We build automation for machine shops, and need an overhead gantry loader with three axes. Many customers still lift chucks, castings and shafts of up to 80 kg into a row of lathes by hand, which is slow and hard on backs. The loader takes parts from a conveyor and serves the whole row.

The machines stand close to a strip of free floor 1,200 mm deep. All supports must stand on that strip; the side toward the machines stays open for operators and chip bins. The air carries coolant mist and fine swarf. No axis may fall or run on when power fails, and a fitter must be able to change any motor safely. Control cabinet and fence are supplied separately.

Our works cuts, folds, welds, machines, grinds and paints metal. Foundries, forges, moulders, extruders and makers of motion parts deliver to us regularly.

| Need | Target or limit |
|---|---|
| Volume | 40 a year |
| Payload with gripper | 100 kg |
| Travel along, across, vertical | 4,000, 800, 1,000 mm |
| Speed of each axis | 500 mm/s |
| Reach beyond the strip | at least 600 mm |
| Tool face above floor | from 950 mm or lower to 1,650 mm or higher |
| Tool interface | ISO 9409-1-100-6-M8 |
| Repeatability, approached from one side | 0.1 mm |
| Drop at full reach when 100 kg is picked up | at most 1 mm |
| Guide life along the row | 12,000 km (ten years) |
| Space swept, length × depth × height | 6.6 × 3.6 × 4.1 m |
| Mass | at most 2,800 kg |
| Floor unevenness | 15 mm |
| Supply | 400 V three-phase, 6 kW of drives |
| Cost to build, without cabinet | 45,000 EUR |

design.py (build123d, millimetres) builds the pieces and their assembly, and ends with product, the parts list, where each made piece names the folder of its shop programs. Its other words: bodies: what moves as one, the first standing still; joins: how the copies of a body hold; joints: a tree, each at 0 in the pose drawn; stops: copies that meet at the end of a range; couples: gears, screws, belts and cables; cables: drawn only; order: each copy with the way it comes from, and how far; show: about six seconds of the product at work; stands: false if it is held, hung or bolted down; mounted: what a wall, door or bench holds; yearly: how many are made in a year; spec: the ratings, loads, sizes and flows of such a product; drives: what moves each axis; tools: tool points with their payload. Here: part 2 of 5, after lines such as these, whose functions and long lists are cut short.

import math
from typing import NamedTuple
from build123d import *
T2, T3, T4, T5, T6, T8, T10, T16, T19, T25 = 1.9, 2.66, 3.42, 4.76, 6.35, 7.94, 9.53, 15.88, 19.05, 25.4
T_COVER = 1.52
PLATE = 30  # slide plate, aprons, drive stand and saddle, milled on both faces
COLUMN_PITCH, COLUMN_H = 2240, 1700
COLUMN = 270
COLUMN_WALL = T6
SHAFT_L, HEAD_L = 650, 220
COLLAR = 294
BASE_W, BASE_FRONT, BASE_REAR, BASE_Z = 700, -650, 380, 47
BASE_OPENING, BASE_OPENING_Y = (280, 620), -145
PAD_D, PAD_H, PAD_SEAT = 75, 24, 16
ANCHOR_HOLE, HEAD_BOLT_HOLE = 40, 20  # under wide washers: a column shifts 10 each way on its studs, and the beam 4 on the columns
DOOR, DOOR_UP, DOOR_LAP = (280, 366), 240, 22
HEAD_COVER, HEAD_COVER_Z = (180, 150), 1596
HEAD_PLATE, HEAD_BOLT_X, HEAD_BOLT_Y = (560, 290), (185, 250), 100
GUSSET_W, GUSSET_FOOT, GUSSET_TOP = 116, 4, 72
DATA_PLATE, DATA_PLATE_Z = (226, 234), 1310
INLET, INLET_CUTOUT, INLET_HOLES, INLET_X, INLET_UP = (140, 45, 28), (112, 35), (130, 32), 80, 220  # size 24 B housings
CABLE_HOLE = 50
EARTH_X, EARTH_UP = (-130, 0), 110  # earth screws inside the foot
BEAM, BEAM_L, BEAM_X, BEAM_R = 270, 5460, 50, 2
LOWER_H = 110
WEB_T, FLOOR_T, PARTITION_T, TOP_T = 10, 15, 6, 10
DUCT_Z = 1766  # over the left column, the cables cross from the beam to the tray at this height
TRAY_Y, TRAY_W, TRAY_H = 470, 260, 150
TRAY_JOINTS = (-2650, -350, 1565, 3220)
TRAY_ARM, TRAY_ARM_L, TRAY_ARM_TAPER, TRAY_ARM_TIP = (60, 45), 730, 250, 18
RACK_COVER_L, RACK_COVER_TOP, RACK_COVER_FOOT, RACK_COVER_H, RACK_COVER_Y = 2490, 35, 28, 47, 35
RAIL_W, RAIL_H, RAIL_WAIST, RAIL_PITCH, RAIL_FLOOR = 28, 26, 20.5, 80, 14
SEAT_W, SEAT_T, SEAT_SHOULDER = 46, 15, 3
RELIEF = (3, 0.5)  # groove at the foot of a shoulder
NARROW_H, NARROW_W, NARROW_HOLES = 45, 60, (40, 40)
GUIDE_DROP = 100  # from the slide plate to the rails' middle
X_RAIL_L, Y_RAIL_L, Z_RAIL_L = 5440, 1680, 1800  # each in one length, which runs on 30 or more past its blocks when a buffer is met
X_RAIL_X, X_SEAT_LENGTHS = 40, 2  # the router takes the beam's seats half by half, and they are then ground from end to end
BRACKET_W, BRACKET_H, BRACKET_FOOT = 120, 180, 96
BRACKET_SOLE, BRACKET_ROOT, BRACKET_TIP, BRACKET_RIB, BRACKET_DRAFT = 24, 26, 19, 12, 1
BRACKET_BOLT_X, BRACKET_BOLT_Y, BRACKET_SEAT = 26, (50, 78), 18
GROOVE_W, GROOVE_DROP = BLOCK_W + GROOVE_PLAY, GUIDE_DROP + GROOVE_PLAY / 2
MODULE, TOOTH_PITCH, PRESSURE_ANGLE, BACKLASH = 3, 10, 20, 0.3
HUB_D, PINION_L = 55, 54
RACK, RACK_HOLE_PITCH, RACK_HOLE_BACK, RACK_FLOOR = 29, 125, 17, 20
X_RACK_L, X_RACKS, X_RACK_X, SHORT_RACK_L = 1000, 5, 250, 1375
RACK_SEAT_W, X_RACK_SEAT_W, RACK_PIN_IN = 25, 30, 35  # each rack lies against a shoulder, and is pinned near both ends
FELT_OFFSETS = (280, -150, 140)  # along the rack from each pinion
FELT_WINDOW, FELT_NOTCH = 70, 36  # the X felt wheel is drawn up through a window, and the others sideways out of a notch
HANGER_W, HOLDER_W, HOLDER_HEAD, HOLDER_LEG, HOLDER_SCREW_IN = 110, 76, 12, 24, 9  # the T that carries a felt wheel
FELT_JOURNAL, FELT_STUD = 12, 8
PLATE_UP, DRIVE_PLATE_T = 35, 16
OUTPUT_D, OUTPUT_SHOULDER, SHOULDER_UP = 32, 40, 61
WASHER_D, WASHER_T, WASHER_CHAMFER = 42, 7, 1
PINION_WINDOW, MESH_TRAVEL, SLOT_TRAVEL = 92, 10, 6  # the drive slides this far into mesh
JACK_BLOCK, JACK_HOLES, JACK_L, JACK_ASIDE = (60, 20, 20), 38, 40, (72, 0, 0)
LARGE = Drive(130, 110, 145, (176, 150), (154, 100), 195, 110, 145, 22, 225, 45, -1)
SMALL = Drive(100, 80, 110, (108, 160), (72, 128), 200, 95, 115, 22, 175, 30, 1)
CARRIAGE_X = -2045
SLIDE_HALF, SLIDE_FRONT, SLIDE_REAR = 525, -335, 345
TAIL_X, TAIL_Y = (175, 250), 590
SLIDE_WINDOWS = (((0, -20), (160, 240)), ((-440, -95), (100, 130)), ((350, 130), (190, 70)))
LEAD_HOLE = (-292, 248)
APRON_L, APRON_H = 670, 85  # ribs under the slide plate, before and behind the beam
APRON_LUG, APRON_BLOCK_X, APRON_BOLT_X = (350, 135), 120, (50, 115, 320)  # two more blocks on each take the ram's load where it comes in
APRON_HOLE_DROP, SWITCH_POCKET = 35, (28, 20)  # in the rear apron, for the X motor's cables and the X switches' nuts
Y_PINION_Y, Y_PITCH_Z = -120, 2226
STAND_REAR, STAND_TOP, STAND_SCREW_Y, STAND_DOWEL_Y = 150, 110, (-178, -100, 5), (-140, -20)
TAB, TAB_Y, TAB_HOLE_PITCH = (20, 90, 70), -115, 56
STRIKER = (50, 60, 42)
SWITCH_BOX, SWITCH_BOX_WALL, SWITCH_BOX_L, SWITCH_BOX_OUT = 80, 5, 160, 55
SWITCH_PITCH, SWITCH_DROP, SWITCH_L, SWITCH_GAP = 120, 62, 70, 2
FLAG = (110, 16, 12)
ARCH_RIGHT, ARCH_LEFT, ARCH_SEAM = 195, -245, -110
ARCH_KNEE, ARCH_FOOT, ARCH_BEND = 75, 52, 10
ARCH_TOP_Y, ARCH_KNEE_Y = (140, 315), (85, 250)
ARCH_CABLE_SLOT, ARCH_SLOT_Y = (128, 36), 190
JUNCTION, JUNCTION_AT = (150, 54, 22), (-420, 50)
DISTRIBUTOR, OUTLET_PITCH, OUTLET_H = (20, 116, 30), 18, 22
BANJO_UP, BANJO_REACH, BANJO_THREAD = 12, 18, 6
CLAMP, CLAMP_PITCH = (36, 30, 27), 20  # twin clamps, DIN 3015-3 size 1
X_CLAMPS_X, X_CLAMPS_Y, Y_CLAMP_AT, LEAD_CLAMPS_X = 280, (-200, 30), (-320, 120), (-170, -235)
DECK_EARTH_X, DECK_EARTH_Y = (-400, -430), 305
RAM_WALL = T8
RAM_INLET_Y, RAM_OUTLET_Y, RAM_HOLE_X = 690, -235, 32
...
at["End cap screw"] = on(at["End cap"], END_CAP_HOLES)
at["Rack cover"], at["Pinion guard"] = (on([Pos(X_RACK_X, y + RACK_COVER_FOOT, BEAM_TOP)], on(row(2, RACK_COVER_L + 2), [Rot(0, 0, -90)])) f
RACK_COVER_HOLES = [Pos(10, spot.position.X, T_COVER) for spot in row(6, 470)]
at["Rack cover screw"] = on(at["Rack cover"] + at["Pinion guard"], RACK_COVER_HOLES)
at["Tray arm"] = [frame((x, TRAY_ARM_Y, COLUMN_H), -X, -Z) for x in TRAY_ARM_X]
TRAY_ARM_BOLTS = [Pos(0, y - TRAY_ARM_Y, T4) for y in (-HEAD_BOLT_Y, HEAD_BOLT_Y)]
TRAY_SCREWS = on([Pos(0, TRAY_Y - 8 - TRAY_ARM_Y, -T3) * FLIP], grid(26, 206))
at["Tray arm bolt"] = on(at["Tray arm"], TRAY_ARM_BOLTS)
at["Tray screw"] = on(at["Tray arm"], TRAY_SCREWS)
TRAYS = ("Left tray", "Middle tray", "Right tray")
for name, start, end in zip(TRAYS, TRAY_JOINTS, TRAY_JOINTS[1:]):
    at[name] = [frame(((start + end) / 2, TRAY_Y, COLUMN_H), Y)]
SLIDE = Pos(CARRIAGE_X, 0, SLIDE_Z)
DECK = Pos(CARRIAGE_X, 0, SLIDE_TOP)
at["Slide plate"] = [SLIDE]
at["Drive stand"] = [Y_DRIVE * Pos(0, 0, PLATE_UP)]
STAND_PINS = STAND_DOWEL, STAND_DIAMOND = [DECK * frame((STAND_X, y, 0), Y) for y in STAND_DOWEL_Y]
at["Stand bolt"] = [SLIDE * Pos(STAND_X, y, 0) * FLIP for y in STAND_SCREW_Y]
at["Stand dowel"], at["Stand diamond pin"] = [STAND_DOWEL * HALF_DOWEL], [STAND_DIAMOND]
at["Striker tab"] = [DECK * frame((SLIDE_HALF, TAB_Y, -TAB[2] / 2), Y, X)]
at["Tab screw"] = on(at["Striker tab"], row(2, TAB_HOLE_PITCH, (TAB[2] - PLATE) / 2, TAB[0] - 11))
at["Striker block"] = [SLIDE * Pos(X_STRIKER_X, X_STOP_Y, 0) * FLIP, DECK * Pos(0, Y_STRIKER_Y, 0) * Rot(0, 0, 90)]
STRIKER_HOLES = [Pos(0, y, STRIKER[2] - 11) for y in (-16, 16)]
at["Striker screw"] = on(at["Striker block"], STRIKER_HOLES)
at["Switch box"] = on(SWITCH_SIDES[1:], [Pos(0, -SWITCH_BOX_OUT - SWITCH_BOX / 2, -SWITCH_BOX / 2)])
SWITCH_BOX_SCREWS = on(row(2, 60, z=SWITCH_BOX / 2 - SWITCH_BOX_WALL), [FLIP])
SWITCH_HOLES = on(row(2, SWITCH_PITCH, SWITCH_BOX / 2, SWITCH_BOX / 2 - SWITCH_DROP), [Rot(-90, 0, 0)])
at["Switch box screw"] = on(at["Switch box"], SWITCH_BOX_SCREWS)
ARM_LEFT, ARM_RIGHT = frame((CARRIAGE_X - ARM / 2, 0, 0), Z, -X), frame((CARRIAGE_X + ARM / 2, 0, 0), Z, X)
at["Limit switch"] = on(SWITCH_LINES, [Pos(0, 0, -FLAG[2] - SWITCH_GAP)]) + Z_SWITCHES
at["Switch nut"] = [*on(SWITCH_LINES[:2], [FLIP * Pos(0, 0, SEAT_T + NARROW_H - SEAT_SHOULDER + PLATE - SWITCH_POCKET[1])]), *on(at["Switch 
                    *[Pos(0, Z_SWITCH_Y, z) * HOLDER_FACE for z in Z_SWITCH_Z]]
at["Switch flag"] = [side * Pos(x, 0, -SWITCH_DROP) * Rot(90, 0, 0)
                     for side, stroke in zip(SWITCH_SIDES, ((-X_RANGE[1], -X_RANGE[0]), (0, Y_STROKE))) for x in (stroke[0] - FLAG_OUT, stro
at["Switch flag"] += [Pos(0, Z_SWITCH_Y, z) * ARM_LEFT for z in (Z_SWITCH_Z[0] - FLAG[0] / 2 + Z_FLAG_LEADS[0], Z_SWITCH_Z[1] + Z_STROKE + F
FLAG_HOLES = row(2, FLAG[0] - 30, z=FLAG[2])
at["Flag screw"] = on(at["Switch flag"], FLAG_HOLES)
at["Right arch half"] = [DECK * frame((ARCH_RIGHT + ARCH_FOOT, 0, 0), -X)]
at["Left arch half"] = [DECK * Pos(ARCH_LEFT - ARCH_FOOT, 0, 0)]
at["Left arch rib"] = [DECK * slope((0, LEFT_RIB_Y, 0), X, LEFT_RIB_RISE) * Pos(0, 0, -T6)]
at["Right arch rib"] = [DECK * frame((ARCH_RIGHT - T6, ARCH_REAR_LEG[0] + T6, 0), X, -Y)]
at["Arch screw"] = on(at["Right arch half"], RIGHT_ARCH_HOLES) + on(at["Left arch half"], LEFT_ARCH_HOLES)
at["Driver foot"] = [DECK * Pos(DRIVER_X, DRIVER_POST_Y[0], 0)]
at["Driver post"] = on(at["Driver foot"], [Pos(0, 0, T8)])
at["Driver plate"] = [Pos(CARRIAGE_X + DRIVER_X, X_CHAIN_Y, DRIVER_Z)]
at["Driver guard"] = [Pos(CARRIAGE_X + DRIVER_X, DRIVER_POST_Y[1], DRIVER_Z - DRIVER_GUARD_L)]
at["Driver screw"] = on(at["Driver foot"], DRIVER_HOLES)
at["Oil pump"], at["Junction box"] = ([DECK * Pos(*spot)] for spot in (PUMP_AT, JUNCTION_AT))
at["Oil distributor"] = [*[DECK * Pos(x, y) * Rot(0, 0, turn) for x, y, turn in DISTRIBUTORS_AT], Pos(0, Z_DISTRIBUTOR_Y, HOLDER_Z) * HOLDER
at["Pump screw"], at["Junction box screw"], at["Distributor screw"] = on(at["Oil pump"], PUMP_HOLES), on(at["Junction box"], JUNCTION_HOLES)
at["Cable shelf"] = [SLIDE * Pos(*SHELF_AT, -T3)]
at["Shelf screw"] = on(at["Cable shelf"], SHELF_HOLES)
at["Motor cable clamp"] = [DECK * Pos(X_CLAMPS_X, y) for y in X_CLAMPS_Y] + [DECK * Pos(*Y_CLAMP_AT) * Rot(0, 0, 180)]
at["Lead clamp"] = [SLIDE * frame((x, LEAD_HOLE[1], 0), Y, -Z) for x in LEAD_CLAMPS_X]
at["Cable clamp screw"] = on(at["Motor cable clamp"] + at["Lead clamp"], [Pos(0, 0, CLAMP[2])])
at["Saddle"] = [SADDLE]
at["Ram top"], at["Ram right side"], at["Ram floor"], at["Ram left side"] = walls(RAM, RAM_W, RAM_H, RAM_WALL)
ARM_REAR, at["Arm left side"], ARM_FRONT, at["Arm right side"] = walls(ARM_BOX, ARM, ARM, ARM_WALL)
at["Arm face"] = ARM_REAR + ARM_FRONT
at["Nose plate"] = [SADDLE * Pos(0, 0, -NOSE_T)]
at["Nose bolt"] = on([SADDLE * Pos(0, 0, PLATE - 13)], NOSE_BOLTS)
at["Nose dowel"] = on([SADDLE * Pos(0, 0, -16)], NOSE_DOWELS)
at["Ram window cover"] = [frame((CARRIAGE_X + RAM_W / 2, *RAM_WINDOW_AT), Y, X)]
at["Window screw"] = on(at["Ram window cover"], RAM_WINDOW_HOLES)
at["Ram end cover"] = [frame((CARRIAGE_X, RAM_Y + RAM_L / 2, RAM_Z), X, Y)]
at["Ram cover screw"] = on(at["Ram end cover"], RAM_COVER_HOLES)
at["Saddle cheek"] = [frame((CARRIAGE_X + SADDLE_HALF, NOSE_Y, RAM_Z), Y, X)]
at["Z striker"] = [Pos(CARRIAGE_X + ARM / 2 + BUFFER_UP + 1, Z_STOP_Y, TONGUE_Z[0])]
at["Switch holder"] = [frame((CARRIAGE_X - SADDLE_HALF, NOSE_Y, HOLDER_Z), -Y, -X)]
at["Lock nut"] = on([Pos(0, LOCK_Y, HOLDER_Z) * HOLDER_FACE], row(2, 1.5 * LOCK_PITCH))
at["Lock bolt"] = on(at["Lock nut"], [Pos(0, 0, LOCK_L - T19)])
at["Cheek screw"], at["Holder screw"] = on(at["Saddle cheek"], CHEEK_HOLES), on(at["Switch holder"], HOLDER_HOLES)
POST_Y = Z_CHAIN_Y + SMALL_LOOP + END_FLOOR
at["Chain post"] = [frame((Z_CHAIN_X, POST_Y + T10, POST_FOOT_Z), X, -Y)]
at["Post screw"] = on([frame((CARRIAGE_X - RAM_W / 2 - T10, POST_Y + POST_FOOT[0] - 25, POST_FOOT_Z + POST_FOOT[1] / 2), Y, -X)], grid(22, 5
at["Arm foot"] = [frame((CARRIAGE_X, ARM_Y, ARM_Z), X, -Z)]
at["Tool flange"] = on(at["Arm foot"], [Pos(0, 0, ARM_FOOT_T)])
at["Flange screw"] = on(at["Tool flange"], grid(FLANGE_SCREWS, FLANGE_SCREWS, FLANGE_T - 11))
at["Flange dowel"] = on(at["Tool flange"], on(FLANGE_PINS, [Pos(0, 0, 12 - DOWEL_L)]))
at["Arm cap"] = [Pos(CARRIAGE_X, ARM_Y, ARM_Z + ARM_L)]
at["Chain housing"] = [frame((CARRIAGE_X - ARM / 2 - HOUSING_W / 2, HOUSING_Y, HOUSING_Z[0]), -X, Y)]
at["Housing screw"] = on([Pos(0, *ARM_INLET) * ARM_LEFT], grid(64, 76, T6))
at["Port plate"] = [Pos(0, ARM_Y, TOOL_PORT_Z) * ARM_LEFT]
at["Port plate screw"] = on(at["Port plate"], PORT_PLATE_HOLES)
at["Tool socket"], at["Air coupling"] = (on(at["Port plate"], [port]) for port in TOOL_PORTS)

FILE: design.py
# Stops: each block's nose carries a buffer, whose tip lies where the striker ends its stroke
X_STOPS = [Pos(CARRIAGE_X + X_STRIKER_X - STRIKER[0] / 2 + X_RANGE[0] - FAR_REACH, X_STOP_Y, BEAM_TOP),
           frame((CARRIAGE_X + SLIDE_HALF + TAB[0] + X_RANGE[1] + FAR_REACH, X_STOP_Y, BEAM_TOP), -X)]
NEAR_STOPS = [frame((CARRIAGE_X, Y_STRIKER_Y - STRIKER[0] / 2 - NEAR_REACH, RAM_BOTTOM), Y, -Z), Pos(0, Z_STOP_Y, TONGUE_Z[0] - NEAR_REACH) * ARM_RIGHT]
FAR_STOPS = [frame((CARRIAGE_X, Y_STRIKER_Y + STRIKER[0] / 2 + Y_STROKE + FAR_REACH, RAM_BOTTOM), -Y, -Z),
             Pos(0, Z_STOP_Y, TONGUE_Z[1] + Z_STROKE + FAR_REACH) * ARM_RIGHT * Rot(0, 0, 180)]
STOP_NOSE = frame((0, 0, BUFFER_UP), Y, X)
at["Long stop block"] = X_STOPS
at["Ram stop block"], at["Short stop block"] = (list(pair) for pair in zip(NEAR_STOPS, FAR_STOPS))
at["Buffer post"], at["Buffer collar"] = on(X_STOPS + FAR_STOPS, [STOP_NOSE]), on(NEAR_STOPS, [STOP_NOSE])
at["Buffer"] = [block * STOP_NOSE * Pos(0, 0, reach)
                for block, reach in zip(X_STOPS + at["Ram stop block"] + at["Short stop block"], (FAR_REACH, FAR_REACH, NEAR_REACH, FAR_REACH, NEAR_REACH, FAR_REACH))]

# Cable chains. The bend's centre is the origin and bulges toward +x. The run at +z is screwed down by its outer (1) or inner (-1) face; the other ends in a bracket.
CHAIN_RUNS = {"X": (BIG_CHAIN, X_CHAIN_BEND - X_CHAIN_FIXED, X_CHAIN_BEND - X_CHAIN_END, 1),
              "Y": (BIG_CHAIN, Y_CHAIN_BEND - Y_CHAIN_END, Y_CHAIN_BEND - Y_CHAIN_FIXED, -1),
              "Z": (SMALL_CHAIN, Z_CHAIN_BEND - Z_CHAIN_FIXED, Z_CHAIN_BEND - Z_CHAIN_END, 1)}
at["X chain"] = [Pos(X_CHAIN_BEND, X_CHAIN_Y, X_CHAIN_Z)]
at["Y chain"] = [frame((CARRIAGE_X, Y_CHAIN_BEND, Y_CHAIN_Z), Y)]
at["Z chain"] = [frame((Z_CHAIN_X, Z_CHAIN_Y, Z_CHAIN_BEND), Z, -Y)]


def end_link(chain, length, face):
    """The floor of the link that is screwed down, z pointing into the chain."""
    return frame((END_LINK / 2 - length, 0, chain.middle + face * chain.inside[1] / 2), X, Z * -face)


CHAIN_SCREWS, BRACKET_SCREWS = {}, {}
for axis, (chain, near, far, face) in CHAIN_RUNS.items():
    at[f"{axis} chain bracket"] = on(at[f"{axis} chain"], [Pos(END_LINK / 2 - near, 0, -chain.radius - chain.outside[1] - END_FLOOR)])
    CHAIN_SCREWS[axis] = on(at[f"{axis} chain"], on([end_link(chain, far, face)], grid(*chain.holes)))
    BRACKET_SCREWS[axis] = on(at[f"{axis} chain bracket"], grid(*chain.holes, END_FLOOR))
BIG_FLOOR, SMALL_FLOOR = ((chain.outside[1] - chain.inside[1]) / 2 for chain in (BIG_CHAIN, SMALL_CHAIN))
at["Chain washer"], at["Chain bracket screw"] = ([screw for axis in "XYZ" for screw in screws[axis]] for screws in (CHAIN_SCREWS, BRACKET_SCREWS))
at["Chain screw"] = on(at["Chain washer"], [Pos(0, 0, PLAIN_WASHER[6][2])])
at["Chain nut"] = on(BRACKET_SCREWS["X"], [Pos(0, 0, -END_FLOOR - T3) * FLIP])


def lane_y(lane):
    """The ten cables of the X chain lie side by side, from the front."""
    return X_CHAIN_Y + (lane - (WIDE_LANES - 1) / 2) * CABLE_PITCH


def connector_holes(lanes):
    return [Pos(-CONNECTOR_L / 4, side * (lanes + 1) * CABLE_PITCH / 2, CONNECTOR_H) for side in (-1, 1)]


# Connectors: in the tray, inside the arch's right leg and behind the chain post. Cables run along their x.
at["Wide connector"] = [Pos(TRAY_CONNECTOR_X, X_CHAIN_Y, COLUMN_H + T3)]
at["Narrow connector"] = [frame((CARRIAGE_X + ARCH_RIGHT - T6, lane_y(6.5), ARCH_CONNECTOR_Z), -Z, -X), frame((Z_CHAIN_X, POST_Y + T10, POST_CONNECTOR_Z), Z, Y)]
at["Wide connector screw"], at["Narrow connector screw"] = on(at["Wide connector"], connector_holes(WIDE_LANES)), on(at["Narrow connector"], connector_holes(NARROW_LANES))
at["Chain nut"] += on(at["Wide connector screw"], [Pos(0, 0, -CONNECTOR_H - T3) * FLIP])

# Grommets, each at the outer face of its opening
at["Duct grommet"] = [frame((-COLUMN_PITCH, 0, COLUMN_H), X, -Z)]
at["Web grommet"] = [frame((-COLUMN_PITCH, BEAM / 2, DUCT_Z), X, Y)]
at["Tray grommet"] = [frame((-COLUMN_PITCH, TRAY_Y - TRAY_W / 2, DUCT_Z), X, -Y)]
at["Apron grommet"] = [APRONS[1] * Pos(-X_CLAMPS_X, -APRON_HOLE_DROP, PLATE)]
at["Arch grommet"] = [frame((CARRIAGE_X + ARCH_RIGHT, X_CHAIN_Y, X_CHAIN_Z + BIG_CHAIN.middle), Y, X), DECK * Pos(0, ARCH_SLOT_Y, ARCH_H)]
at["Ram grommet"] = [Pos(CARRIAGE_X + x, y, RAM_TOP) for x, y in ((-RAM_HOLE_X, RAM_INLET_Y), (RAM_HOLE_X, RAM_INLET_Y), (-RAM_HOLE_X, RAM_OUTLET_Y))]
at["Post grommet"] = [frame((Z_CHAIN_X, POST_Y, POST_SLOT_Z), X, -Y)]
at["Arm grommet"] = [Pos(0, *ARM_INLET) * ARM_LEFT * Pos(0, 0, T6)]
GROMMETS = {"Duct grommet": ((CABLE_HOLE,), FLOOR_T), "Web grommet": ((CABLE_HOLE,), WEB_T), "Tray grommet": ((CABLE_HOLE,), T3), "Apron grommet": ((CABLE_HOLE,), PLATE),
            "Arch grommet": (ARCH_CABLE_SLOT, T6), "Ram grommet": ((CABLE_HOLE,), RAM_WALL), "Post grommet": (POST_SLOT, T10), "Arm grommet": ((ARM_INLET_D,), T6 + ARM_WALL)}  # opening, wall

# Earth screws on bare spots, one wire each: two in the left foot, two on the slide plate, one on the ram
at["Earth lug"] = [*[COLUMNS[0] * REAR_FACE * frame((x, EARTH_UP, -T8), Y, -Z) for x in EARTH_X], *[DECK * frame((x, DECK_EARTH_Y, 0), Y) for x in DECK_EARTH_X],
                   frame((CARRIAGE_X + RAM_EARTH_AT[0], RAM_EARTH_AT[1], RAM_TOP), Y)]
at["Earth washer"] = on(at["Earth lug"], [Pos(0, 0, LUG_T)])
at["Earth screw"] = on(at["Earth washer"], [Pos(0, 0, PLAIN_WASHER[6][2])])


# ---------------------------------------------------------------- Features

class Holes(NamedTuple):
    """Like holes: their mouths (z out of the face), diameter and depth. pitch: tapped; thread: its depth, if blind; bore: counterbore; sink: countersink."""
    mouths: list
    d: float
    depth: float
    pitch: float = 0
    thread: float = 0
    bore: tuple = ()
    sink: float = 0
    reamed: bool = False


def plain(mouths, screw, depth):
    return Holes(mouths, THREAD[screw][1], depth)


def tapped(mouths, screw, depth, pitch=0):
    return Holes(mouths, screw, depth, pitch or THREAD[screw][0])


def blind(mouths, screw, thread, pitch=0):
    pitch = pitch or THREAD[screw][0]
    return Holes(mouths, screw, thread + math.ceil(3 * pitch), pitch, thread)


def counterbored(seats, screw, depth, sunk=0):
    """seats: where the heads bear, sunk below the face."""
    sunk = sunk or screw + 1
    return Holes(on(seats, [Pos(0, 0, sunk)]), THREAD[screw][1], depth, bore=(THREAD[screw][4], sunk))


def broken(holes):
    """These counterbores, with a chamfer at their mouths."""
    return holes._replace(sink=holes.bore[0] + 2 * LEAD_IN)


def countersunk(mouths, screw, depth):
    return Holes(mouths, THREAD[screw][1], depth, sink=round(2.24 * screw + 0.1, 1))


def dowelled(mouths, depth, d=DOWEL_D):
    return Holes(mouths, d, depth, reamed=True)


def drill(patterns):
    """Cuts the holes in the part that is being built."""
    for holes in patterns:
        with Locations(*holes.mouths):
            Cylinder(holes.d / 2, holes.thread or holes.depth, align=HIGH, mode=Mode.SUBTRACT)
            if holes.thread:
                Cylinder((holes.d - holes.pitch) / 2, holes.depth, align=HIGH, mode=Mode.SUBTRACT)
            if holes.bore:
                Cylinder(holes.bore[0] / 2, holes.bore[1], align=HIGH, mode=Mode.SUBTRACT)
            if holes.sink:
                Cone(holes.d / 2, holes.sink / 2, (holes.sink - holes.d) / 2, align=HIGH, mode=Mode.SUBTRACT)


def pierce(mouths, d):
    """Cuts round holes in the sketch that is being drawn."""
    for mouth in mouths:
        with Locations((mouth.position.X, mouth.position.Y)):
            Circle(d / 2, mode=Mode.SUBTRACT)


def plate(blank, thickness, holes=()):
    """A cut plate, with its outline and windows broken on both sides."""
    with BuildPart() as part:
        extrude(blank, amount=thickness, dir=Z)
        chamfer([edge for edge in part.faces().filter_by(Axis.Z).edges() if not edge.is_closed], EDGE_BREAK)
        drill(holes)
    return part.part


def faced_plate(blank, holes=()):
    """A plate that is milled and chamfered on both sides."""
    with BuildPart() as part:
        extrude(blank, amount=PLATE, dir=Z)
        chamfer(part.faces().filter_by(Axis.Z).edges(), PLATE_CHAMFER)
        drill(holes)
    return part.part


def bar(length, width, height, holes=()):
    with BuildPart() as part:
        Box(length, width, height, align=LOW)
        drill(holes)
    return part.part


class Seat(NamedTuple):
    """A bar along x, between the two y of its edges. Each bed is milled down to height, from the y of its shoulder to that of an edge. edge_break: on its ends and the beds' edges.
    bevel: for the welds along its foot."""
    length: float
    edges: tuple
    beds: list
    height: float
    holes: list
    edge_break: float = 0
    bevel: float = 0


def shouldered(seat):
    with BuildPart() as part:
        with Locations((0, sum(seat.edges) / 2, 0)):
            Box(seat.length, seat.edges[1] - seat.edges[0], seat.height + SEAT_SHOULDER, align=LOW)
        if seat.bevel:
            chamfer(part.edges().filter_by(Axis.X).group_by(Axis.Z)[0], seat.bevel)
        if seat.edge_break:
            chamfer(part.faces().filter_by(Axis.X).edges(), seat.edge_break)
        for shoulder, edge in seat.beds:
            outward = Align.MIN if edge > shoulder else Align.MAX
            with Locations((0, shoulder, seat.height)):
                Box(seat.length, abs(edge - shoulder), SEAT_SHOULDER, align=(Align.CENTER, outward, Align.MIN), mode=Mode.SUBTRACT)
                Box(seat.length, *RELIEF, align=(Align.CENTER, outward, Align.MAX), mode=Mode.SUBTRACT)
            if seat.edge_break:
                chamfer(part.edges().sort_by_distance((0, edge, seat.height))[0], seat.edge_break)
        drill(seat.holes)
    return part.part


def wall_blank(length, width, mouths=(), d=0):
    """A plate of a welded box, with its cable holes."""
    with BuildSketch() as blank:
        Rectangle(length, width)
        pierce(mouths, d)
    return blank.sketch


def box_section(width, height, wall, radius):
    with BuildSketch() as section:
        RectangleRounded(width, height, radius)
        Rectangle(width - 2 * wall, height - 2 * wall, mode=Mode.SUBTRACT)
    return section.sketch


def tube(length, section, holes=()):
    """A length of box section along x, about its middle."""
    with BuildPart() as part:
        extrude(Plane.YZ * box_section(*section), amount=length / 2, both=True)
        drill(holes)
    return part.part


def post(length, section, holes=()):
    """A length of box section that stands on z = 0."""
    with BuildPart() as part:
        extrude(box_section(*section), amount=length)
        drill(holes)
    return part.part


def opening(size, grow=0):
    """A way for cables: round if it has one size, else a slot."""
    with BuildSketch() as way:
        if len(size) == 1:
            Circle(size[0] / 2 + grow)
        else:
            RectangleRounded(size[0] + 2 * grow, size[1] + 2 * grow, SLOT_R + grow)
    return way.sketch


def cover_blank(size, radius, mouths, d):
    with BuildSketch() as blank:
        RectangleRounded(*size, radius)
        pierce(mouths, d)
    return blank.sketch


class Folds(NamedTuple):
    """Parallel bends of a sheet, as (x of the bend line in the blank, angle). The face at x = 0 stays flat."""
    thickness: float
    radius: float
    bends: tuple = ()

    @property
    def k(self):
        return 0.38 if self.radius <= self.thickness else 0.43

    def allowance(self, angle):
        return math.radians(abs(angle)) * (self.radius + self.k * self.thickness)

    def setback(self, angle):
        """From the corner where the outer faces meet to the start of the bend."""
        return (self.radius + self.thickness) * math.tan(math.radians(abs(angle)) / 2)

    def laid_out(self, legs, angles):
        """The bends between legs of these outside lengths, starting at x = 0, and where the last leg ends."""
        corner, bends = 0, []
        for leg, angle in zip(legs, angles):
            line = corner + leg - self.setback(angle) + self.allowance(angle) / 2
            bends.append((line, angle))
            corner = line + self.allowance(angle) / 2 - self.setback(angle)
        return self._replace(bends=tuple(bends)), corner + legs[-1]


def folded(blank, folds, holes=()):
    """The blank, bent up: each flat is extruded where it comes to lie, and each bend is revolved from the edge before it. Its cut edges are broken."""
    t, size = folds.thickness, blank.bounding_box()

    def between(a, b):
        return (blank & Pos((a + b) / 2, size.center().Y) * Rectangle(abs(b - a), size.size.Y + 2)).faces()

    solids, spans = [], []
    for way in (1, -1):
        place, start = Location(), 0
        bends = sorted((bend for bend in folds.bends if bend[0] * way > 0), key=lambda bend: abs(bend[0]))
        for k, (line, angle) in enumerate(bends):
            half = way * folds.allowance(angle) / 2
            hinge = Pos(line - half, 0, t + folds.radius if angle > 0 else -folds.radius)
            for zone in between(line - half, line + half):
                span = zone.bounding_box()
                edge = Plane((line - half, span.center().Y, t / 2), x_dir=Y, z_dir=X) * Face.make_rect(span.size.Y, t)
                solids.append(place * Solid.revolve(edge, abs(angle), Axis(hinge.position, Y * math.copysign(1, -way * angle))))
            place = place * hinge * Rot(0, -way * angle, 0) * hinge.inverse() * Pos(-2 * half, 0, 0)
            end = bends[k + 1][0] - way * folds.allowance(bends[k + 1][1]) / 2 if k + 1 < len(bends) else way * size.diagonal
            solids += [place * Solid.extrude(face, Z * t) for face in between(line + half, end)]
        spans.append(bends[0][0] - way * folds.allowance(bends[0][1]) / 2 if bends else way * size.diagonal)
    solids += [Solid.extrude(face, Z * t) for face in between(*spans)]
    with BuildPart() as part:
        add(solids)
        across = {edge for edge in part.edges() if math.isclose(edge.length, t, abs_tol=0.001)}
        cut_faces = [face for face in part.faces() if len(across.intersection(face.edges())) > 1]
        chamfer([edge for face in cut_faces for edge in face.edges() if edge not in across], EDGE_BREAK)
        drill(holes)
    return part.part


# ---------------------------------------------------------------- Columns

def base_blank():
    with BuildSketch() as blank:
        with Locations((0, (BASE_FRONT + BASE_REAR) / 2)):
            RectangleRounded(BASE_W, BASE_REAR - BASE_FRONT, 20)
        with Locations((0, BASE_OPENING_Y)):
            RectangleRounded(*BASE_OPENING, 50, mode=Mode.SUBTRACT)
        pierce(ANCHORS, ANCHOR_HOLE)
    return blank.sketch


BASE_HOLES = [tapped(on(LEVELLERS, [Pos(0, 0, T25)]), 24, T25)]


def make_base_plate():
    return plate(base_blank(), T25, BASE_HOLES)


def pyramid_blank(k):
    """The k-th plate. It stands on its inner edge, and ends where its outer edge meets the neck plate."""
    rise = 1 - T8 * FACES[k].z_axis.direction.Z / PYRAMID_H
    corners = [*FOOT_RING[k:k + 2], *[FOOT_RING[j] + (NECK_RING[j] - FOOT_RING[j]) * rise for j in (k + 1, k)]]
    with BuildSketch() as blank:
        Polygon(*[(corner.X, corner.Y) for corner in map(Plane(FACES[k]).to_local_coords, corners)], align=None)
    return blank.sketch

def pyramid_front_blank():
    with BuildSketch() as blank:
        add(pyramid_blank(FRONT))
        with Locations((0, DOOR_UP)):
            RectangleRounded(DOOR[0] - 2 * DOOR_LAP, DOOR[1] - 2 * DOOR_LAP, 45, mode=Mode.SUBTRACT)
    return blank.sketch


PYRAMID_FRONT_HOLES = [tapped(under(at["Door screw"][:4], at["Pyramid front"][0], T2), 5, T8)]


def make_pyramid_front():
    return plate(pyramid_front_blank(), T8, PYRAMID_FRONT_HOLES)


def inlet_face_blank():
    with BuildSketch() as blank:
        add(pyramid_blank(REAR))
        with Locations((-INLET_X, INLET_UP), (INLET_X, INLET_UP)):
            RectangleRounded(*INLET_CUTOUT, 4, mode=Mode.SUBTRACT)
    return blank.sketch


INLET_FACE_HOLES = [tapped(under(at["Inlet screw"], at["Pyramid inlet face"][0], 4), 4, T8), tapped(under(at["Earth lug"][:2], at["Pyramid inlet face"][0]), 6, T8)]


def make_pyramid_inlet_face():
    return plate(inlet_face_blank(), T8, INLET_FACE_HOLES)


def make_pyramid_rear():
    return plate(pyramid_blank(REAR), T8)


def make_pyramid_side():
    return plate(pyramid_blank(SIDE), T8)


def make_pyramid_front_corner():
    return plate(pyramid_blank(FRONT_CORNER), T8)


def make_pyramid_rear_corner():
    return plate(pyramid_blank(REAR_CORNER), T8)


def collar_blank():
    return cover_blank((COLLAR, COLLAR), 8, [Pos()], 3 * CABLE_HOLE)


def make_collar_plate():
    """The rims of its cable hole are broken like its outline."""
    with BuildPart() as collar:
        extrude(collar_blank(), amount=T10, dir=Z)
        chamfer(collar.faces().filter_by(Axis.Z).edges(), EDGE_BREAK)
    return collar.part


def column_wall_blank(height):
    """Four of these make a square: each laps the edge of the one before."""
    with BuildSketch() as blank:
        with Locations((-COLUMN / 2, 0)):
            Rectangle(COLUMN - COLUMN_WALL, height, align=Align.MIN)
    return blank.sketch


DATA_WALL_HOLES = [Holes(under(at["Data plate rivet"], at["Data plate wall"][0], T_COVER), 4.1, COLUMN_WALL)]


def make_shaft_wall():
    return plate(column_wall_blank(SHAFT_L), COLUMN_WALL)


def make_data_plate_wall():
    return plate(column_wall_blank(SHAFT_L), COLUMN_WALL, DATA_WALL_HOLES)


def make_head_wall():
    return plate(column_wall_blank(HEAD_L), COLUMN_WALL)


def head_front_blank():
    with BuildSketch() as blank:
        add(column_wall_blank(HEAD_L))
        with Locations((0, HEAD_COVER_Z - HEAD_Z)):
            RectangleRounded(HEAD_COVER[0] - 2 * DOOR_LAP, HEAD_COVER[1] - 2 * DOOR_LAP, 15, mode=Mode.SUBTRACT)
    return blank.sketch


HEAD_FRONT_HOLES = [tapped(under(at["Head cover screw"][:4], at["Head front"][0], T2), 5, COLUMN_WALL)]


def make_head_front():
    return plate(head_front_blank(), COLUMN_WALL, HEAD_FRONT_HOLES)


def gusset_rib_blank():
    with BuildSketch() as blank:
        Polygon((0, 0), (GUSSET_FOOT, 0), (GUSSET_TOP, HEAD_L), (0, HEAD_L), align=None)
    return blank.sketch


def make_gusset_rib():
    return plate(gusset_rib_blank(), T8)


def gusset_strap_blank():
    run = GUSSET_TOP - GUSSET_FOOT
    start = T8 * run / HEAD_L
    with BuildSketch() as blank:
        with Locations((0, start)):
            Rectangle(GUSSET_W, math.hypot(run, HEAD_L) - start, align=(Align.CENTER, Align.MIN))
    return blank.sketch


def make_gusset_strap():
    return plate(gusset_strap_blank(), T8)


def head_plate_blank():
    return cover_blank(HEAD_PLATE, 10, [Pos()], 3 * CABLE_HOLE)


HEAD_PLATE_HOLES = [Holes(on(HEAD_BOLTS, [Pos(0, 0, T19)]), HEAD_BOLT_HOLE, T19)]


def make_head_plate():
    return plate(head_plate_blank(), T19, HEAD_PLATE_HOLES)


def foot_door_blank():
    return cover_blank(DOOR, 25, DOOR_HOLES, THREAD[5][1])


def make_foot_door():
    return plate(foot_door_blank(), T2)


def head_cover_blank():
    return cover_blank(HEAD_COVER, 10, HEAD_COVER_HOLES, THREAD[5][1])


def make_head_cover():
    return plate(head_cover_blank(), T2)


def data_plate_blank():
    return cover_blank(DATA_PLATE, 4, RIVET_HOLES, 4.2)


def make_data_plate():
    return plate(data_plate_blank(), T_COVER)


PAD_RIM, PAD_TOP_D, PAD_CUP = 16, 44, 25


def make_levelling_pad():
    with BuildPart() as pad:
        with BuildSketch(Plane.XZ):
            Polygon((0, 0), (PAD_D / 2, 0), (PAD_D / 2, PAD_RIM), (PAD_TOP_D / 2, PAD_H), (0, PAD_H), align=None)
        revolve(axis=Axis.Z)
        with Locations((0, 0, PAD_SEAT)):
            Cylinder(PAD_CUP / 2, PAD_H, align=LOW, mode=Mode.SUBTRACT)
    return pad.part


# ---------------------------------------------------------------- Beam

BEAM_FLOOR_HOLES = [tapped(under(at["Head washer"], at["Beam floor"][0], T19), 12, FLOOR_T), tapped(under(at["Tray arm bolt"], at["Beam floor"][0], T4), 10, FLOOR_T),
                    Holes(under(at["Duct grommet"], at["Beam floor"][0]), CABLE_HOLE, FLOOR_T)]
BEAM_TOP_HOLES = [tapped(under(at["Rack cover screw"], at["Beam top"][0], T_COVER), 5, TOP_T)]
WEB_HEIGHTS = dict(zip(WEBS, (LOWER_H, LOWER_H, UPPER_H, UPPER_H)))
WEB_HOLES = {name: [blind([mouth for mouth in under(at["End cap screw"], at[name][0], T5) if abs(mouth.position.Y) < WEB_T and 0 < mouth.position.Z < height], 4, 10)]
             for name, height in WEB_HEIGHTS.items()}
WEB_HOLES["Lower rear web"].append(Holes(under(at["Web grommet"], at["Lower rear web"][0]), CABLE_HOLE, WEB_T))
WEB_HOLES["Upper rear web"].append(tapped(under(at["Flag screw"][:4], at["Upper rear web"][0], FLAG[2]), 4, WEB_T))


def make_beam_floor():
    return bar(BEAM_L, BEAM_INSIDE, FLOOR_T, BEAM_FLOOR_HOLES)


def make_beam_partition():
    return bar(BEAM_L, BEAM_INSIDE, PARTITION_T)


def make_beam_top():
    return bar(BEAM_L, BEAM_INSIDE, TOP_T, BEAM_TOP_HOLES)


def web(name):
    """Its rolled edges leave a groove for each weld."""
    with BuildPart() as flat:
        Box(BEAM_L, WEB_T, WEB_HEIGHTS[name], align=LOW)
        fillet(flat.edges().filter_by(Axis.X), BEAM_R)
        drill(WEB_HOLES[name])
    return flat.part


def make_lower_front_web():
    return web("Lower front web")


def make_lower_rear_web():
    return web("Lower rear web")


def make_upper_front_web():
    return web("Upper front web")


def make_upper_rear_web():
    return web("Upper rear web")


def bulkhead_blank():
    height = UPPER_H - TOP_T
    with BuildSketch() as blank:
        Rectangle(BEAM_INSIDE, height, align=(Align.CENTER, Align.MIN))
        chamfer(blank.vertices(), 12)
        with Locations((0, height / 2)):
            SlotOverall(160, 70, mode=Mode.SUBTRACT)
    return blank.sketch


def make_bulkhead():
    return plate(bulkhead_blank(), T8)


def rail_seat(length):
    return Seat(length, (-SEAT_W / 2, SEAT_W / 2), [(-RAIL_W / 2, SEAT_W / 2)], SEAT_T, [tapped(rail_holes(length, SEAT_T), 8, SEAT_T)])


def rack_seat(length, width, height):
    front = RACK_SEAT_W / 2 - RACK_HOLE_BACK
    return Seat(length, (front - width, front), [(MODULE - RACK, front)], height, [tapped(rack_holes(length, height), 8, height), dowelled(rack_pins(length, height), height)])


X_RAIL_SEAT, X_RACK_SEAT = rail_seat(X_RAIL_L / X_SEAT_LENGTHS), rack_seat(X_RACK_L, X_RACK_SEAT_W, SEAT_T)


def make_x_rail_seat():
    return shouldered(X_RAIL_SEAT)


def make_x_rack_seat():
    return shouldered(X_RACK_SEAT)


def end_cap_blank():
    with BuildSketch() as blank:
        RectangleRounded(BEAM + 8, BEAM, BEAM_R)
    return blank.sketch


END_CAP_SINKS = [countersunk(END_CAP_HOLES, 4, T5)]


def make_end_cap():
    return plate(end_cap_blank(), T5, END_CAP_SINKS)


RACK_COVER_FOLDS, RACK_COVER_FLAT = Folds(T_COVER, 2).laid_out((RACK_COVER_FOOT, RACK_COVER_H, RACK_COVER_TOP + T_COVER), (90, -90))
GUARD_FOLDS, GUARD_FLAT = Folds(T_COVER, 2).laid_out((RACK_COVER_FOOT, RACK_COVER_H), (90,))


def strip_blank(flat):
    with BuildSketch() as blank:
        Rectangle(flat, RACK_COVER_L, align=(Align.MIN, Align.CENTER))
        pierce(RACK_COVER_HOLES, THREAD[5][1])
    return blank.sketch


def make_rack_cover():
    return folded(strip_blank(RACK_COVER_FLAT), RACK_COVER_FOLDS)


def make_pinion_guard():
    return folded(strip_blank(GUARD_FLAT), GUARD_FOLDS)


def channel(folds, width, leg):
    """A U that lies about x = 0, and where its blank ends."""
    half, end = folds.laid_out((width / 2, leg), (90,))
    return folds._replace(bends=((half.bends[0][0], 90), (-half.bends[0][0], 90))), end


TRAY_FOLDS, TRAY_FLAT = channel(Folds(T3, 3.2), TRAY_W, TRAY_H)


def tray_blank(name):
    k, place = TRAYS.index(name), at[name][0]
    length = TRAY_JOINTS[k + 1] - TRAY_JOINTS[k] - 1
    with BuildSketch() as blank:
        Rectangle(2 * TRAY_FLAT, length)
        for screws, d in ((at["Tray screw"], 5), (at["Chain nut"], 6)):
            pierce([mouth for mouth in under(screws, place) if abs(mouth.position.Y) < length / 2], THREAD[d][1])
        if TRAY_JOINTS[k] < -COLUMN_PITCH < TRAY_JOINTS[k + 1]:
            pierce([Pos(COLUMN_H + TRAY_H - DUCT_Z - TRAY_FLAT, place.position.X + COLUMN_PITCH)], CABLE_HOLE)
    return blank.sketch


def make_left_tray():
    return folded(tray_blank("Left tray"), TRAY_FOLDS)


def make_middle_tray():
    return folded(tray_blank("Middle tray"), TRAY_FOLDS)


def make_right_tray():
    return folded(tray_blank("Right tray"), TRAY_FOLDS)


TRAY_ARM_FOLDS, TRAY_ARM_FLAT = channel(Folds(T4, 3.5), *TRAY_ARM)
TRAY_ARM_THREADS = [tapped(on(TRAY_SCREWS, [Pos(0, 0, -T3)]), 5, T4)]


def tray_arm_blank():
    """A channel, open downward, whose legs taper under the tray."""
    half = [(TRAY_ARM_FLAT, -TRAY_ARM_L / 2), (TRAY_ARM_FLAT, TRAY_ARM_L / 2 - TRAY_ARM_TAPER), (TRAY_ARM_FLAT - TRAY_ARM[1] + TRAY_ARM_TIP, TRAY_ARM_L / 2)]
    with BuildSketch() as blank:
        Polygon(*half, *[(-x, y) for x, y in half[::-1]], align=None)
        pierce(TRAY_ARM_BOLTS, THREAD[10][1])
    return blank.sketch


def make_tray_arm():
    return folded(tray_arm_blank(), TRAY_ARM_FOLDS, TRAY_ARM_THREADS)


LONG_STOP_THREAD, SHORT_STOP_THREAD = blind([STOP_NOSE], BUFFER_D, BUFFER_L - FAR_REACH + 5, BUFFER_PITCH), tapped([STOP_NOSE], BUFFER_D, SHORT_STOP_L, BUFFER_PITCH)


def stop_block(length, thread):
    with BuildPart() as block:
        Box(length, *STOP_SECTION, align=(Align.MAX, Align.CENTER, Align.MIN))
        drill([thread])
    return block.part


def make_long_stop_block():
    return stop_block(LONG_STOP_L, LONG_STOP_THREAD)


def make_short_stop_block():
    return stop_block(SHORT_STOP_L, SHORT_STOP_THREAD)


POST_THREAD, COLLAR_THREAD = (tapped([Pos(0, 0, reach - OVERTRAVEL)], BUFFER_D, reach - OVERTRAVEL, BUFFER_PITCH) for reach in (FAR_REACH, NEAR_REACH))


def stop_sleeve(thread):
    with BuildPart() as sleeve:
        with BuildSketch():
            RegularPolygon(BUFFER_POST / 2, 6, major_radius=False)
        extrude(amount=thread.depth)
        drill([thread])
    return sleeve.part


def make_buffer_post():
    return stop_sleeve(POST_THREAD)


def make_buffer_collar():
    return stop_sleeve(COLLAR_THREAD)


FLAG_SINKS = [countersunk(FLAG_HOLES, 4, FLAG[2])]


def make_switch_flag():
    return bar(*FLAG, FLAG_SINKS)


# ---------------------------------------------------------------- Carriage

def pinion_window(drive, piece):
    """The slot that the pinion passes, in the plate that carries its drive."""
    middle = piece.inverse() * drive * Pos(0, MESH_TRAVEL / 2, 0)
    way = middle.y_axis.direction
    with Locations((middle.position.X, middle.position.Y)):
        SlotCenterToCenter(MESH_TRAVEL, PINION_WINDOW, rotation=math.degrees(math.atan2(way.Y, way.X)), mode=Mode.SUBTRACT)


def felt_notch(k, piece):
    """The notch in which the k-th felt wheel's holder lies."""
    mouth = piece.inverse() * at["Felt wheel"][k] * Pos(0, FELT_REACH, 0)
    way = mouth.y_axis.direction
    with Locations((mouth.position.X, mouth.position.Y)):
        SlotCenterToCenter(2 * FELT_REACH, FELT_NOTCH, rotation=math.degrees(math.atan2(way.Y, way.X)), mode=Mode.SUBTRACT)


def drive_holes(k, piece):
    """Threads for drive plate, jack block and felt wheel holder of the k-th drive."""
    return [tapped(under(at["Drive plate washer"][4 * k:4 * k + 4], piece, DRIVE_PLATE_T), 10, PLATE), tapped(under(at["Jack block screw"][2 * k:2 * k + 2], piece, JACK_BLOCK[2] - 7), 6, PLATE),
            blind(under(at["Felt holder screw"][2 * k:2 * k + 2], piece, HOLDER_HEAD), 6, 15)]


def slide_blank():
    with BuildSketch() as blank:
        Polygon((-SLIDE_HALF, SLIDE_FRONT), (SLIDE_HALF, SLIDE_FRONT), (SLIDE_HALF, SLIDE_REAR), (TAIL_X[1], SLIDE_REAR), (TAIL_X[1], TAIL_Y), (TAIL_X[0], TAIL_Y),
                (TAIL_X[0], SLIDE_REAR), (-SLIDE_HALF, SLIDE_REAR), align=None)
        fillet(blank.vertices(), 12)
        for middle, size in SLIDE_WINDOWS:
            with Locations(middle):
                RectangleRounded(*size, 25, mode=Mode.SUBTRACT)
        pinion_window(X_DRIVE, SLIDE)
        pierce(under(at["Felt wheel"][:1], SLIDE), FELT_WINDOW)
    return blank.sketch


SLIDE_BOLTS = tapped(under(at["Bracket bolt"], SLIDE, BRACKET_SEAT), 12, PLATE)

SLIDE_BOLT_EXITS = Holes(on(SLIDE_BOLTS.mouths, [Pos(0, 0, -PLATE) * FLIP]), SLIDE_BOLTS.d - SLIDE_BOLTS.pitch, SLIDE_BOLTS.pitch, sink=SLIDE_BOLTS.d + 2 * LEAD_IN)  # the tap leaves no burr
SLIDE_HOLES = [SLIDE_BOLT_EXITS, SLIDE_BOLTS, dowelled(under(on(FIXED_BRACKETS, [BRACKET_DOWEL * FLIP]) + [STAND_DOWEL], SLIDE), PLATE),
               dowelled(under([STAND_DIAMOND], SLIDE), PLATE, DIAMOND_SEAT), *drive_holes(0, SLIDE),
               plain(under(at["Stand bolt"], SLIDE), 12, PLATE), broken(counterbored(under(at["Apron bolt"], SLIDE), 12, PLATE)),
               tapped(under(at["Striker screw"], SLIDE, STRIKER[2] - 11), 10, PLATE), tapped(under(at["Switch box screw"], SLIDE, SWITCH_BOX_WALL), 6, PLATE),
               tapped(under(at["Arch screw"], SLIDE, T6) + under(at["Driver screw"], SLIDE, T8), 8, PLATE), blind(under(at["Pump screw"], SLIDE, 5), 6, 13),
               blind(under(at["Junction box screw"], SLIDE, JUNCTION[2]) + under(at["Distributor screw"][:6], SLIDE, DISTRIBUTOR[2]), 5, 13),
               blind(under(at["Shelf screw"], SLIDE, T3) + under(at["Cable clamp screw"], SLIDE, CLAMP[2]) + under(at["Earth lug"][2:4], SLIDE), 6, 12),
               Holes([Pos(*LEAD_HOLE, PLATE), Pos(*LEAD_HOLE) * FLIP], 20, PLATE / 2, sink=24), blind(under(at["Tab screw"], SLIDE, TAB[0] - 11), 10, 20)]


def make_slide_plate():
    return faced_plate(slide_blank(), SLIDE_HOLES)


APRON_SHOULDER = NARROW_W / 2 - GUIDE_DROP
APRON_HOLES = [broken(counterbored(under(at["Apron screw"][:8], APRONS[0]), 8, PLATE, 10)), blind(APRON_BOLTS, 12, 26)]
APRON_SWITCH_HOLES = Holes(row(2, SWITCH_PITCH, -SWITCH_DROP, PLATE), 12, PLATE, 1, bore=SWITCH_POCKET)
REAR_APRON_HOLES = [*APRON_HOLES, APRON_SWITCH_HOLES, Holes(under(at["Apron grommet"], APRONS[1]), CABLE_HOLE, PLATE)]


def apron_blank():
    half = [(APRON_LUG[0] / 2, -APRON_LUG[1]), (APRON_LUG[0] / 2, -APRON_H), (APRON_L / 2, -APRON_H), (APRON_L / 2, 0)]
    with BuildSketch() as blank:
        Polygon(*half, *[(-x, y) for x, y in half[::-1]], align=None)
        fillet(blank.vertices().filter_by_position(Axis.X, -APRON_LUG[0] / 2, APRON_LUG[0] / 2), 12)
    return blank.sketch


def apron(holes):
    with BuildPart() as part:
        add(faced_plate(apron_blank()))
        with Locations((0, APRON_SHOULDER, 0)):  # the blocks lie under this shoulder
            Box(APRON_L, APRON_LUG[1], SEAT_SHOULDER, align=(Align.CENTER, Align.MAX, Align.MIN), mode=Mode.SUBTRACT)
        drill(holes)
    return part.part


def make_front_apron():
    return apron(APRON_HOLES)


def make_rear_apron():
    return apron(REAR_APRON_HOLES)


BRACKET_HOLES = [counterbored(BRACKET_BLOCK_HOLES, 10, BRACKET_ROOT + 2, BRACKET_ROOT + 2 - BRACKET_SEAT), counterbored(BRACKET_FOOT_HOLES, 12, BRACKET_SOLE, BRACKET_SOLE - BRACKET_SEAT),
                 dowelled([BRACKET_DOWEL], BRACKET_SOLE)]


def bracket_casting(stock=0):
    """The L bracket as cast: its foot lies under z = 0 and its back before the lips of its groove, each with this much stock."""
    draft = math.tan(math.radians(BRACKET_DRAFT))
    lean, rise = BRACKET_H * draft, BRACKET_H - BRACKET_SOLE
    with BuildPart() as bracket:
        with BuildSketch(Plane.YZ):
            Polygon((SEAT_SHOULDER + stock + lean * bool(stock), stock), (-BRACKET_FOOT - stock * draft, stock), (-BRACKET_FOOT + BRACKET_SOLE * draft, -BRACKET_SOLE),
                    (-BRACKET_TIP, -BRACKET_H), (SEAT_SHOULDER + stock, -BRACKET_H), align=None)
        extrude(amount=BRACKET_W, both=True)
        with BuildSketch(Plane.XZ):
            Polygon((-BRACKET_W / 2 - stock * draft, stock), (-BRACKET_W / 2 + lean, -BRACKET_H), (BRACKET_W / 2 - lean, -BRACKET_H), (BRACKET_W / 2 + stock * draft, stock), align=None)
        extrude(amount=2 * BRACKET_FOOT, both=True, mode=Mode.INTERSECT)
        with BuildPart(mode=Mode.SUBTRACT) as pocket:  # between the two ribs
            for z, half, back in ((-BRACKET_SOLE, BRACKET_W / 2 - BRACKET_RIB - 2.5 * lean, BRACKET_ROOT), (-BRACKET_H - 1, BRACKET_W / 2 - BRACKET_RIB - 2.5 * lean + 1.5 * rise * draft, BRACKET_TIP + 1)):
                with BuildSketch(Plane.XY.offset(z)):
                    with Locations((0, -back)):
                        Rectangle(2 * half, BRACKET_FOOT, align=(Align.CENTER, Align.MAX))
            loft(ruled=True)
            fillet([edge for edge in pocket.edges() if edge.center().Z > -BRACKET_H and edge.center().Y > -BRACKET_FOOT], 4)
    return bracket.part


def make_guide_bracket():
    with BuildPart() as bracket:
        add(bracket_casting())
        with Locations(GROOVE):
            Box(BRACKET_W, GROOVE_W, SEAT_SHOULDER, align=HIGH, mode=Mode.SUBTRACT)
        drill(BRACKET_HOLES)
    return bracket.part


STAND = at["Drive stand"][0]
STAND_FOOT = SLIDE_TOP - Y_PITCH_Z - PINION_R
STAND_HOLES = [*drive_holes(1, STAND), blind(under(at["Stand bolt"], STAND, PLATE), 12, 24), dowelled(under(on(STAND_PINS, [FLIP]), STAND), DOWEL_L / 2 + 3)]


def stand_blank():
    """Behind the drive it steps down to a ledge for the felt wheel's holder."""
    front, ledge, tail = LARGE.plate[0] / 2, FELT_R - PINION_R + FELT_REACH, FELT_OFFSETS[1] - HOLDER_W / 2
    with BuildSketch() as blank:
        Polygon((-STAND_REAR, STAND_FOOT), (front, STAND_FOOT), (front, STAND_TOP - 35), (front - 45, STAND_TOP), (45 - front, STAND_TOP), (-front, STAND_TOP - 35), (-front, ledge),
                (tail, ledge), (tail, STAND_FOOT / 4), (-STAND_REAR, STAND_FOOT / 2), align=None)
        fillet([blank.vertices().sort_by_distance(corner)[0] for corner in ((-front, ledge, 0), (-STAND_REAR, STAND_FOOT / 2, 0))], 12)
        pinion_window(Y_DRIVE, STAND)
        felt_notch(1, STAND)
    return blank.sketch


def make_drive_stand():
    return faced_plate(stand_blank(), STAND_HOLES)


def drive_plate_holes(size):
    return [counterbored(on(square_bolts(size.circle, 9), [FLIP]), 8, DRIVE_PLATE_T)]


def drive_plate(size):
    with BuildPart() as part:
        Box(*size.plate, DRIVE_PLATE_T, align=LOW)
        Hole(size.pilot / 2)
        chamfer(part.edges().filter_by(GeomType.CIRCLE).group_by(Axis.Z)[-1], LEAD_IN)
        with BuildSketch():
            with Locations(*grid(*size.slots)):
                SlotCenterToCenter(SLOT_TRAVEL, THREAD[10][1], rotation=90)
        extrude(amount=DRIVE_PLATE_T, mode=Mode.SUBTRACT)
        drill(drive_plate_holes(size))
    return part.part


def make_large_drive_plate():
    return drive_plate(LARGE)


def make_small_drive_plate():
    return drive_plate(SMALL)


JACK_BLOCK_HOLES = [counterbored(row(2, JACK_HOLES, z=JACK_BLOCK[2] - 7), 6, JACK_BLOCK[2]), tapped([JACK_MOUTH], 8, JACK_BLOCK[1])]


def make_jack_block():
    return bar(*JACK_BLOCK, JACK_BLOCK_HOLES)


def tee_blank(width, leg):
    with BuildSketch() as blank:
        Rectangle(width, HOLDER_HEAD, align=(Align.CENTER, Align.MIN))
        Rectangle(HOLDER_LEG, leg, align=(Align.CENTER, Align.MAX))
    return blank.sketch


def tee_holes(width, leg, stud_mouth):
    """Two screw holes, the thread of the felt wheel's shaft, and the oil way that leads to it from the banjo."""
    return [plain(on([HOLDER_TOP], row(2, width - 2 * HOLDER_SCREW_IN)), 6, HOLDER_HEAD), Holes([HOLDER_TOP], 6, HOLDER_HEAD + leg - 2, THREAD[6][0], BANJO_THREAD + 2),
            Holes([stud_mouth], 8, FELT_STUD + 4, THREAD[8][0], FELT_STUD + 2)]


HANGER, HOLDER = (HANGER_W, PLATE), (HOLDER_W, FELT_REACH + HOLDER_LEG / 2)
FELT_HANGER_HOLES, FELT_HOLDER_HOLES = tee_holes(*HANGER, frame((0, -PLATE, T16 / 2), X, -Y)), tee_holes(HOLDER_W, FELT_REACH, Pos(0, -FELT_REACH, 0) * FLIP)


def make_felt_wheel_hanger():
    return plate(tee_blank(*HANGER), T16, FELT_HANGER_HOLES)


def make_felt_wheel_holder():
    return plate(tee_blank(*HOLDER), T16, FELT_HOLDER_HOLES)


SPACER_L, SPACER_BORE = SHOULDER_UP - PINION_L, OUTPUT_D + 0.2


def make_pinion_spacer():
    with BuildPart() as spacer:
        Cylinder(OUTPUT_SHOULDER / 2, SPACER_L, align=LOW)
        Hole(SPACER_BORE / 2)
        chamfer(spacer.edges().filter_by(GeomType.CIRCLE).group_by(Axis.Z)[-1], LEAD_IN)
    return spacer.part


WASHER_HOLE = countersunk([Pos(0, 0, WASHER_T)], 10, WASHER_T)


def make_pinion_washer():
    with BuildPart() as washer:
        Cylinder(WASHER_D / 2, WASHER_T, align=LOW)
        chamfer(washer.edges().group_by(Axis.Z)[-1], WASHER_CHAMFER)
        drill([WASHER_HOLE])
    return washer.part


TAB_HOLES = [counterbored(under(at["Tab screw"], at["Striker tab"][0]), 10, TAB[0])]
STRIKER_BORES = [counterbored(STRIKER_HOLES, 10, STRIKER[2])]


def make_striker_tab():
    return bar(TAB[1], TAB[2], TAB[0], TAB_HOLES)


def make_striker_block():
    return bar(*STRIKER, STRIKER_BORES)


SWITCH_BOX_SECTION = (SWITCH_BOX, SWITCH_BOX, SWITCH_BOX_WALL, SWITCH_BOX_WALL)
SWITCH_BOX_HOLES = [tapped(SWITCH_HOLES, 12, SWITCH_BOX_WALL, 1), plain(on(SWITCH_BOX_SCREWS, [Pos(0, 0, -SWITCH_BOX_WALL) * FLIP]), 6, SWITCH_BOX_WALL),
                    Holes(on(SWITCH_BOX_SCREWS, [Pos(0, 0, SWITCH_BOX - SWITCH_BOX_WALL)]), 14, SWITCH_BOX_WALL)]


def make_switch_box():
    return tube(SWITCH_BOX_L, SWITCH_BOX_SECTION, SWITCH_BOX_HOLES)


def arch_folds(top):
    """Foot, leg, sloping knee and top."""
    return Folds(T6, ARCH_BEND).laid_out((ARCH_FOOT + T6, ARCH_H - ARCH_KNEE, ARCH_KNEE * math.sqrt(2), top - ARCH_KNEE), (90, -45, -45))


RIGHT_ARCH_FOLDS, RIGHT_ARCH_FLAT = arch_folds(ARCH_RIGHT - ARCH_SEAM)
LEFT_ARCH_FOLDS, LEFT_ARCH_FLAT = arch_folds(ARCH_SEAM - ARCH_LEFT)


def arch_x(height):
    """Where a height above the slide plate lies in an arch blank."""
    line, angle = RIGHT_ARCH_FOLDS.bends[0]
    return line + RIGHT_ARCH_FOLDS.allowance(angle) / 2 - RIGHT_ARCH_FOLDS.setback(angle) + height


def arch_edge(end, k):
    """The front (0) or rear (1) edge from the knee to the seam. It runs square across each bend."""
    (knee, _), (top, angle) = RIGHT_ARCH_FOLDS.bends[1:]
    land = RIGHT_ARCH_FOLDS.allowance(angle) / 2 + 2
    return [(knee - land, ARCH_KNEE_Y[k]), (knee + land, ARCH_KNEE_Y[k]), (top - land, ARCH_TOP_Y[k]), (end, ARCH_TOP_Y[k])]


ARCH_ANKLE = 40
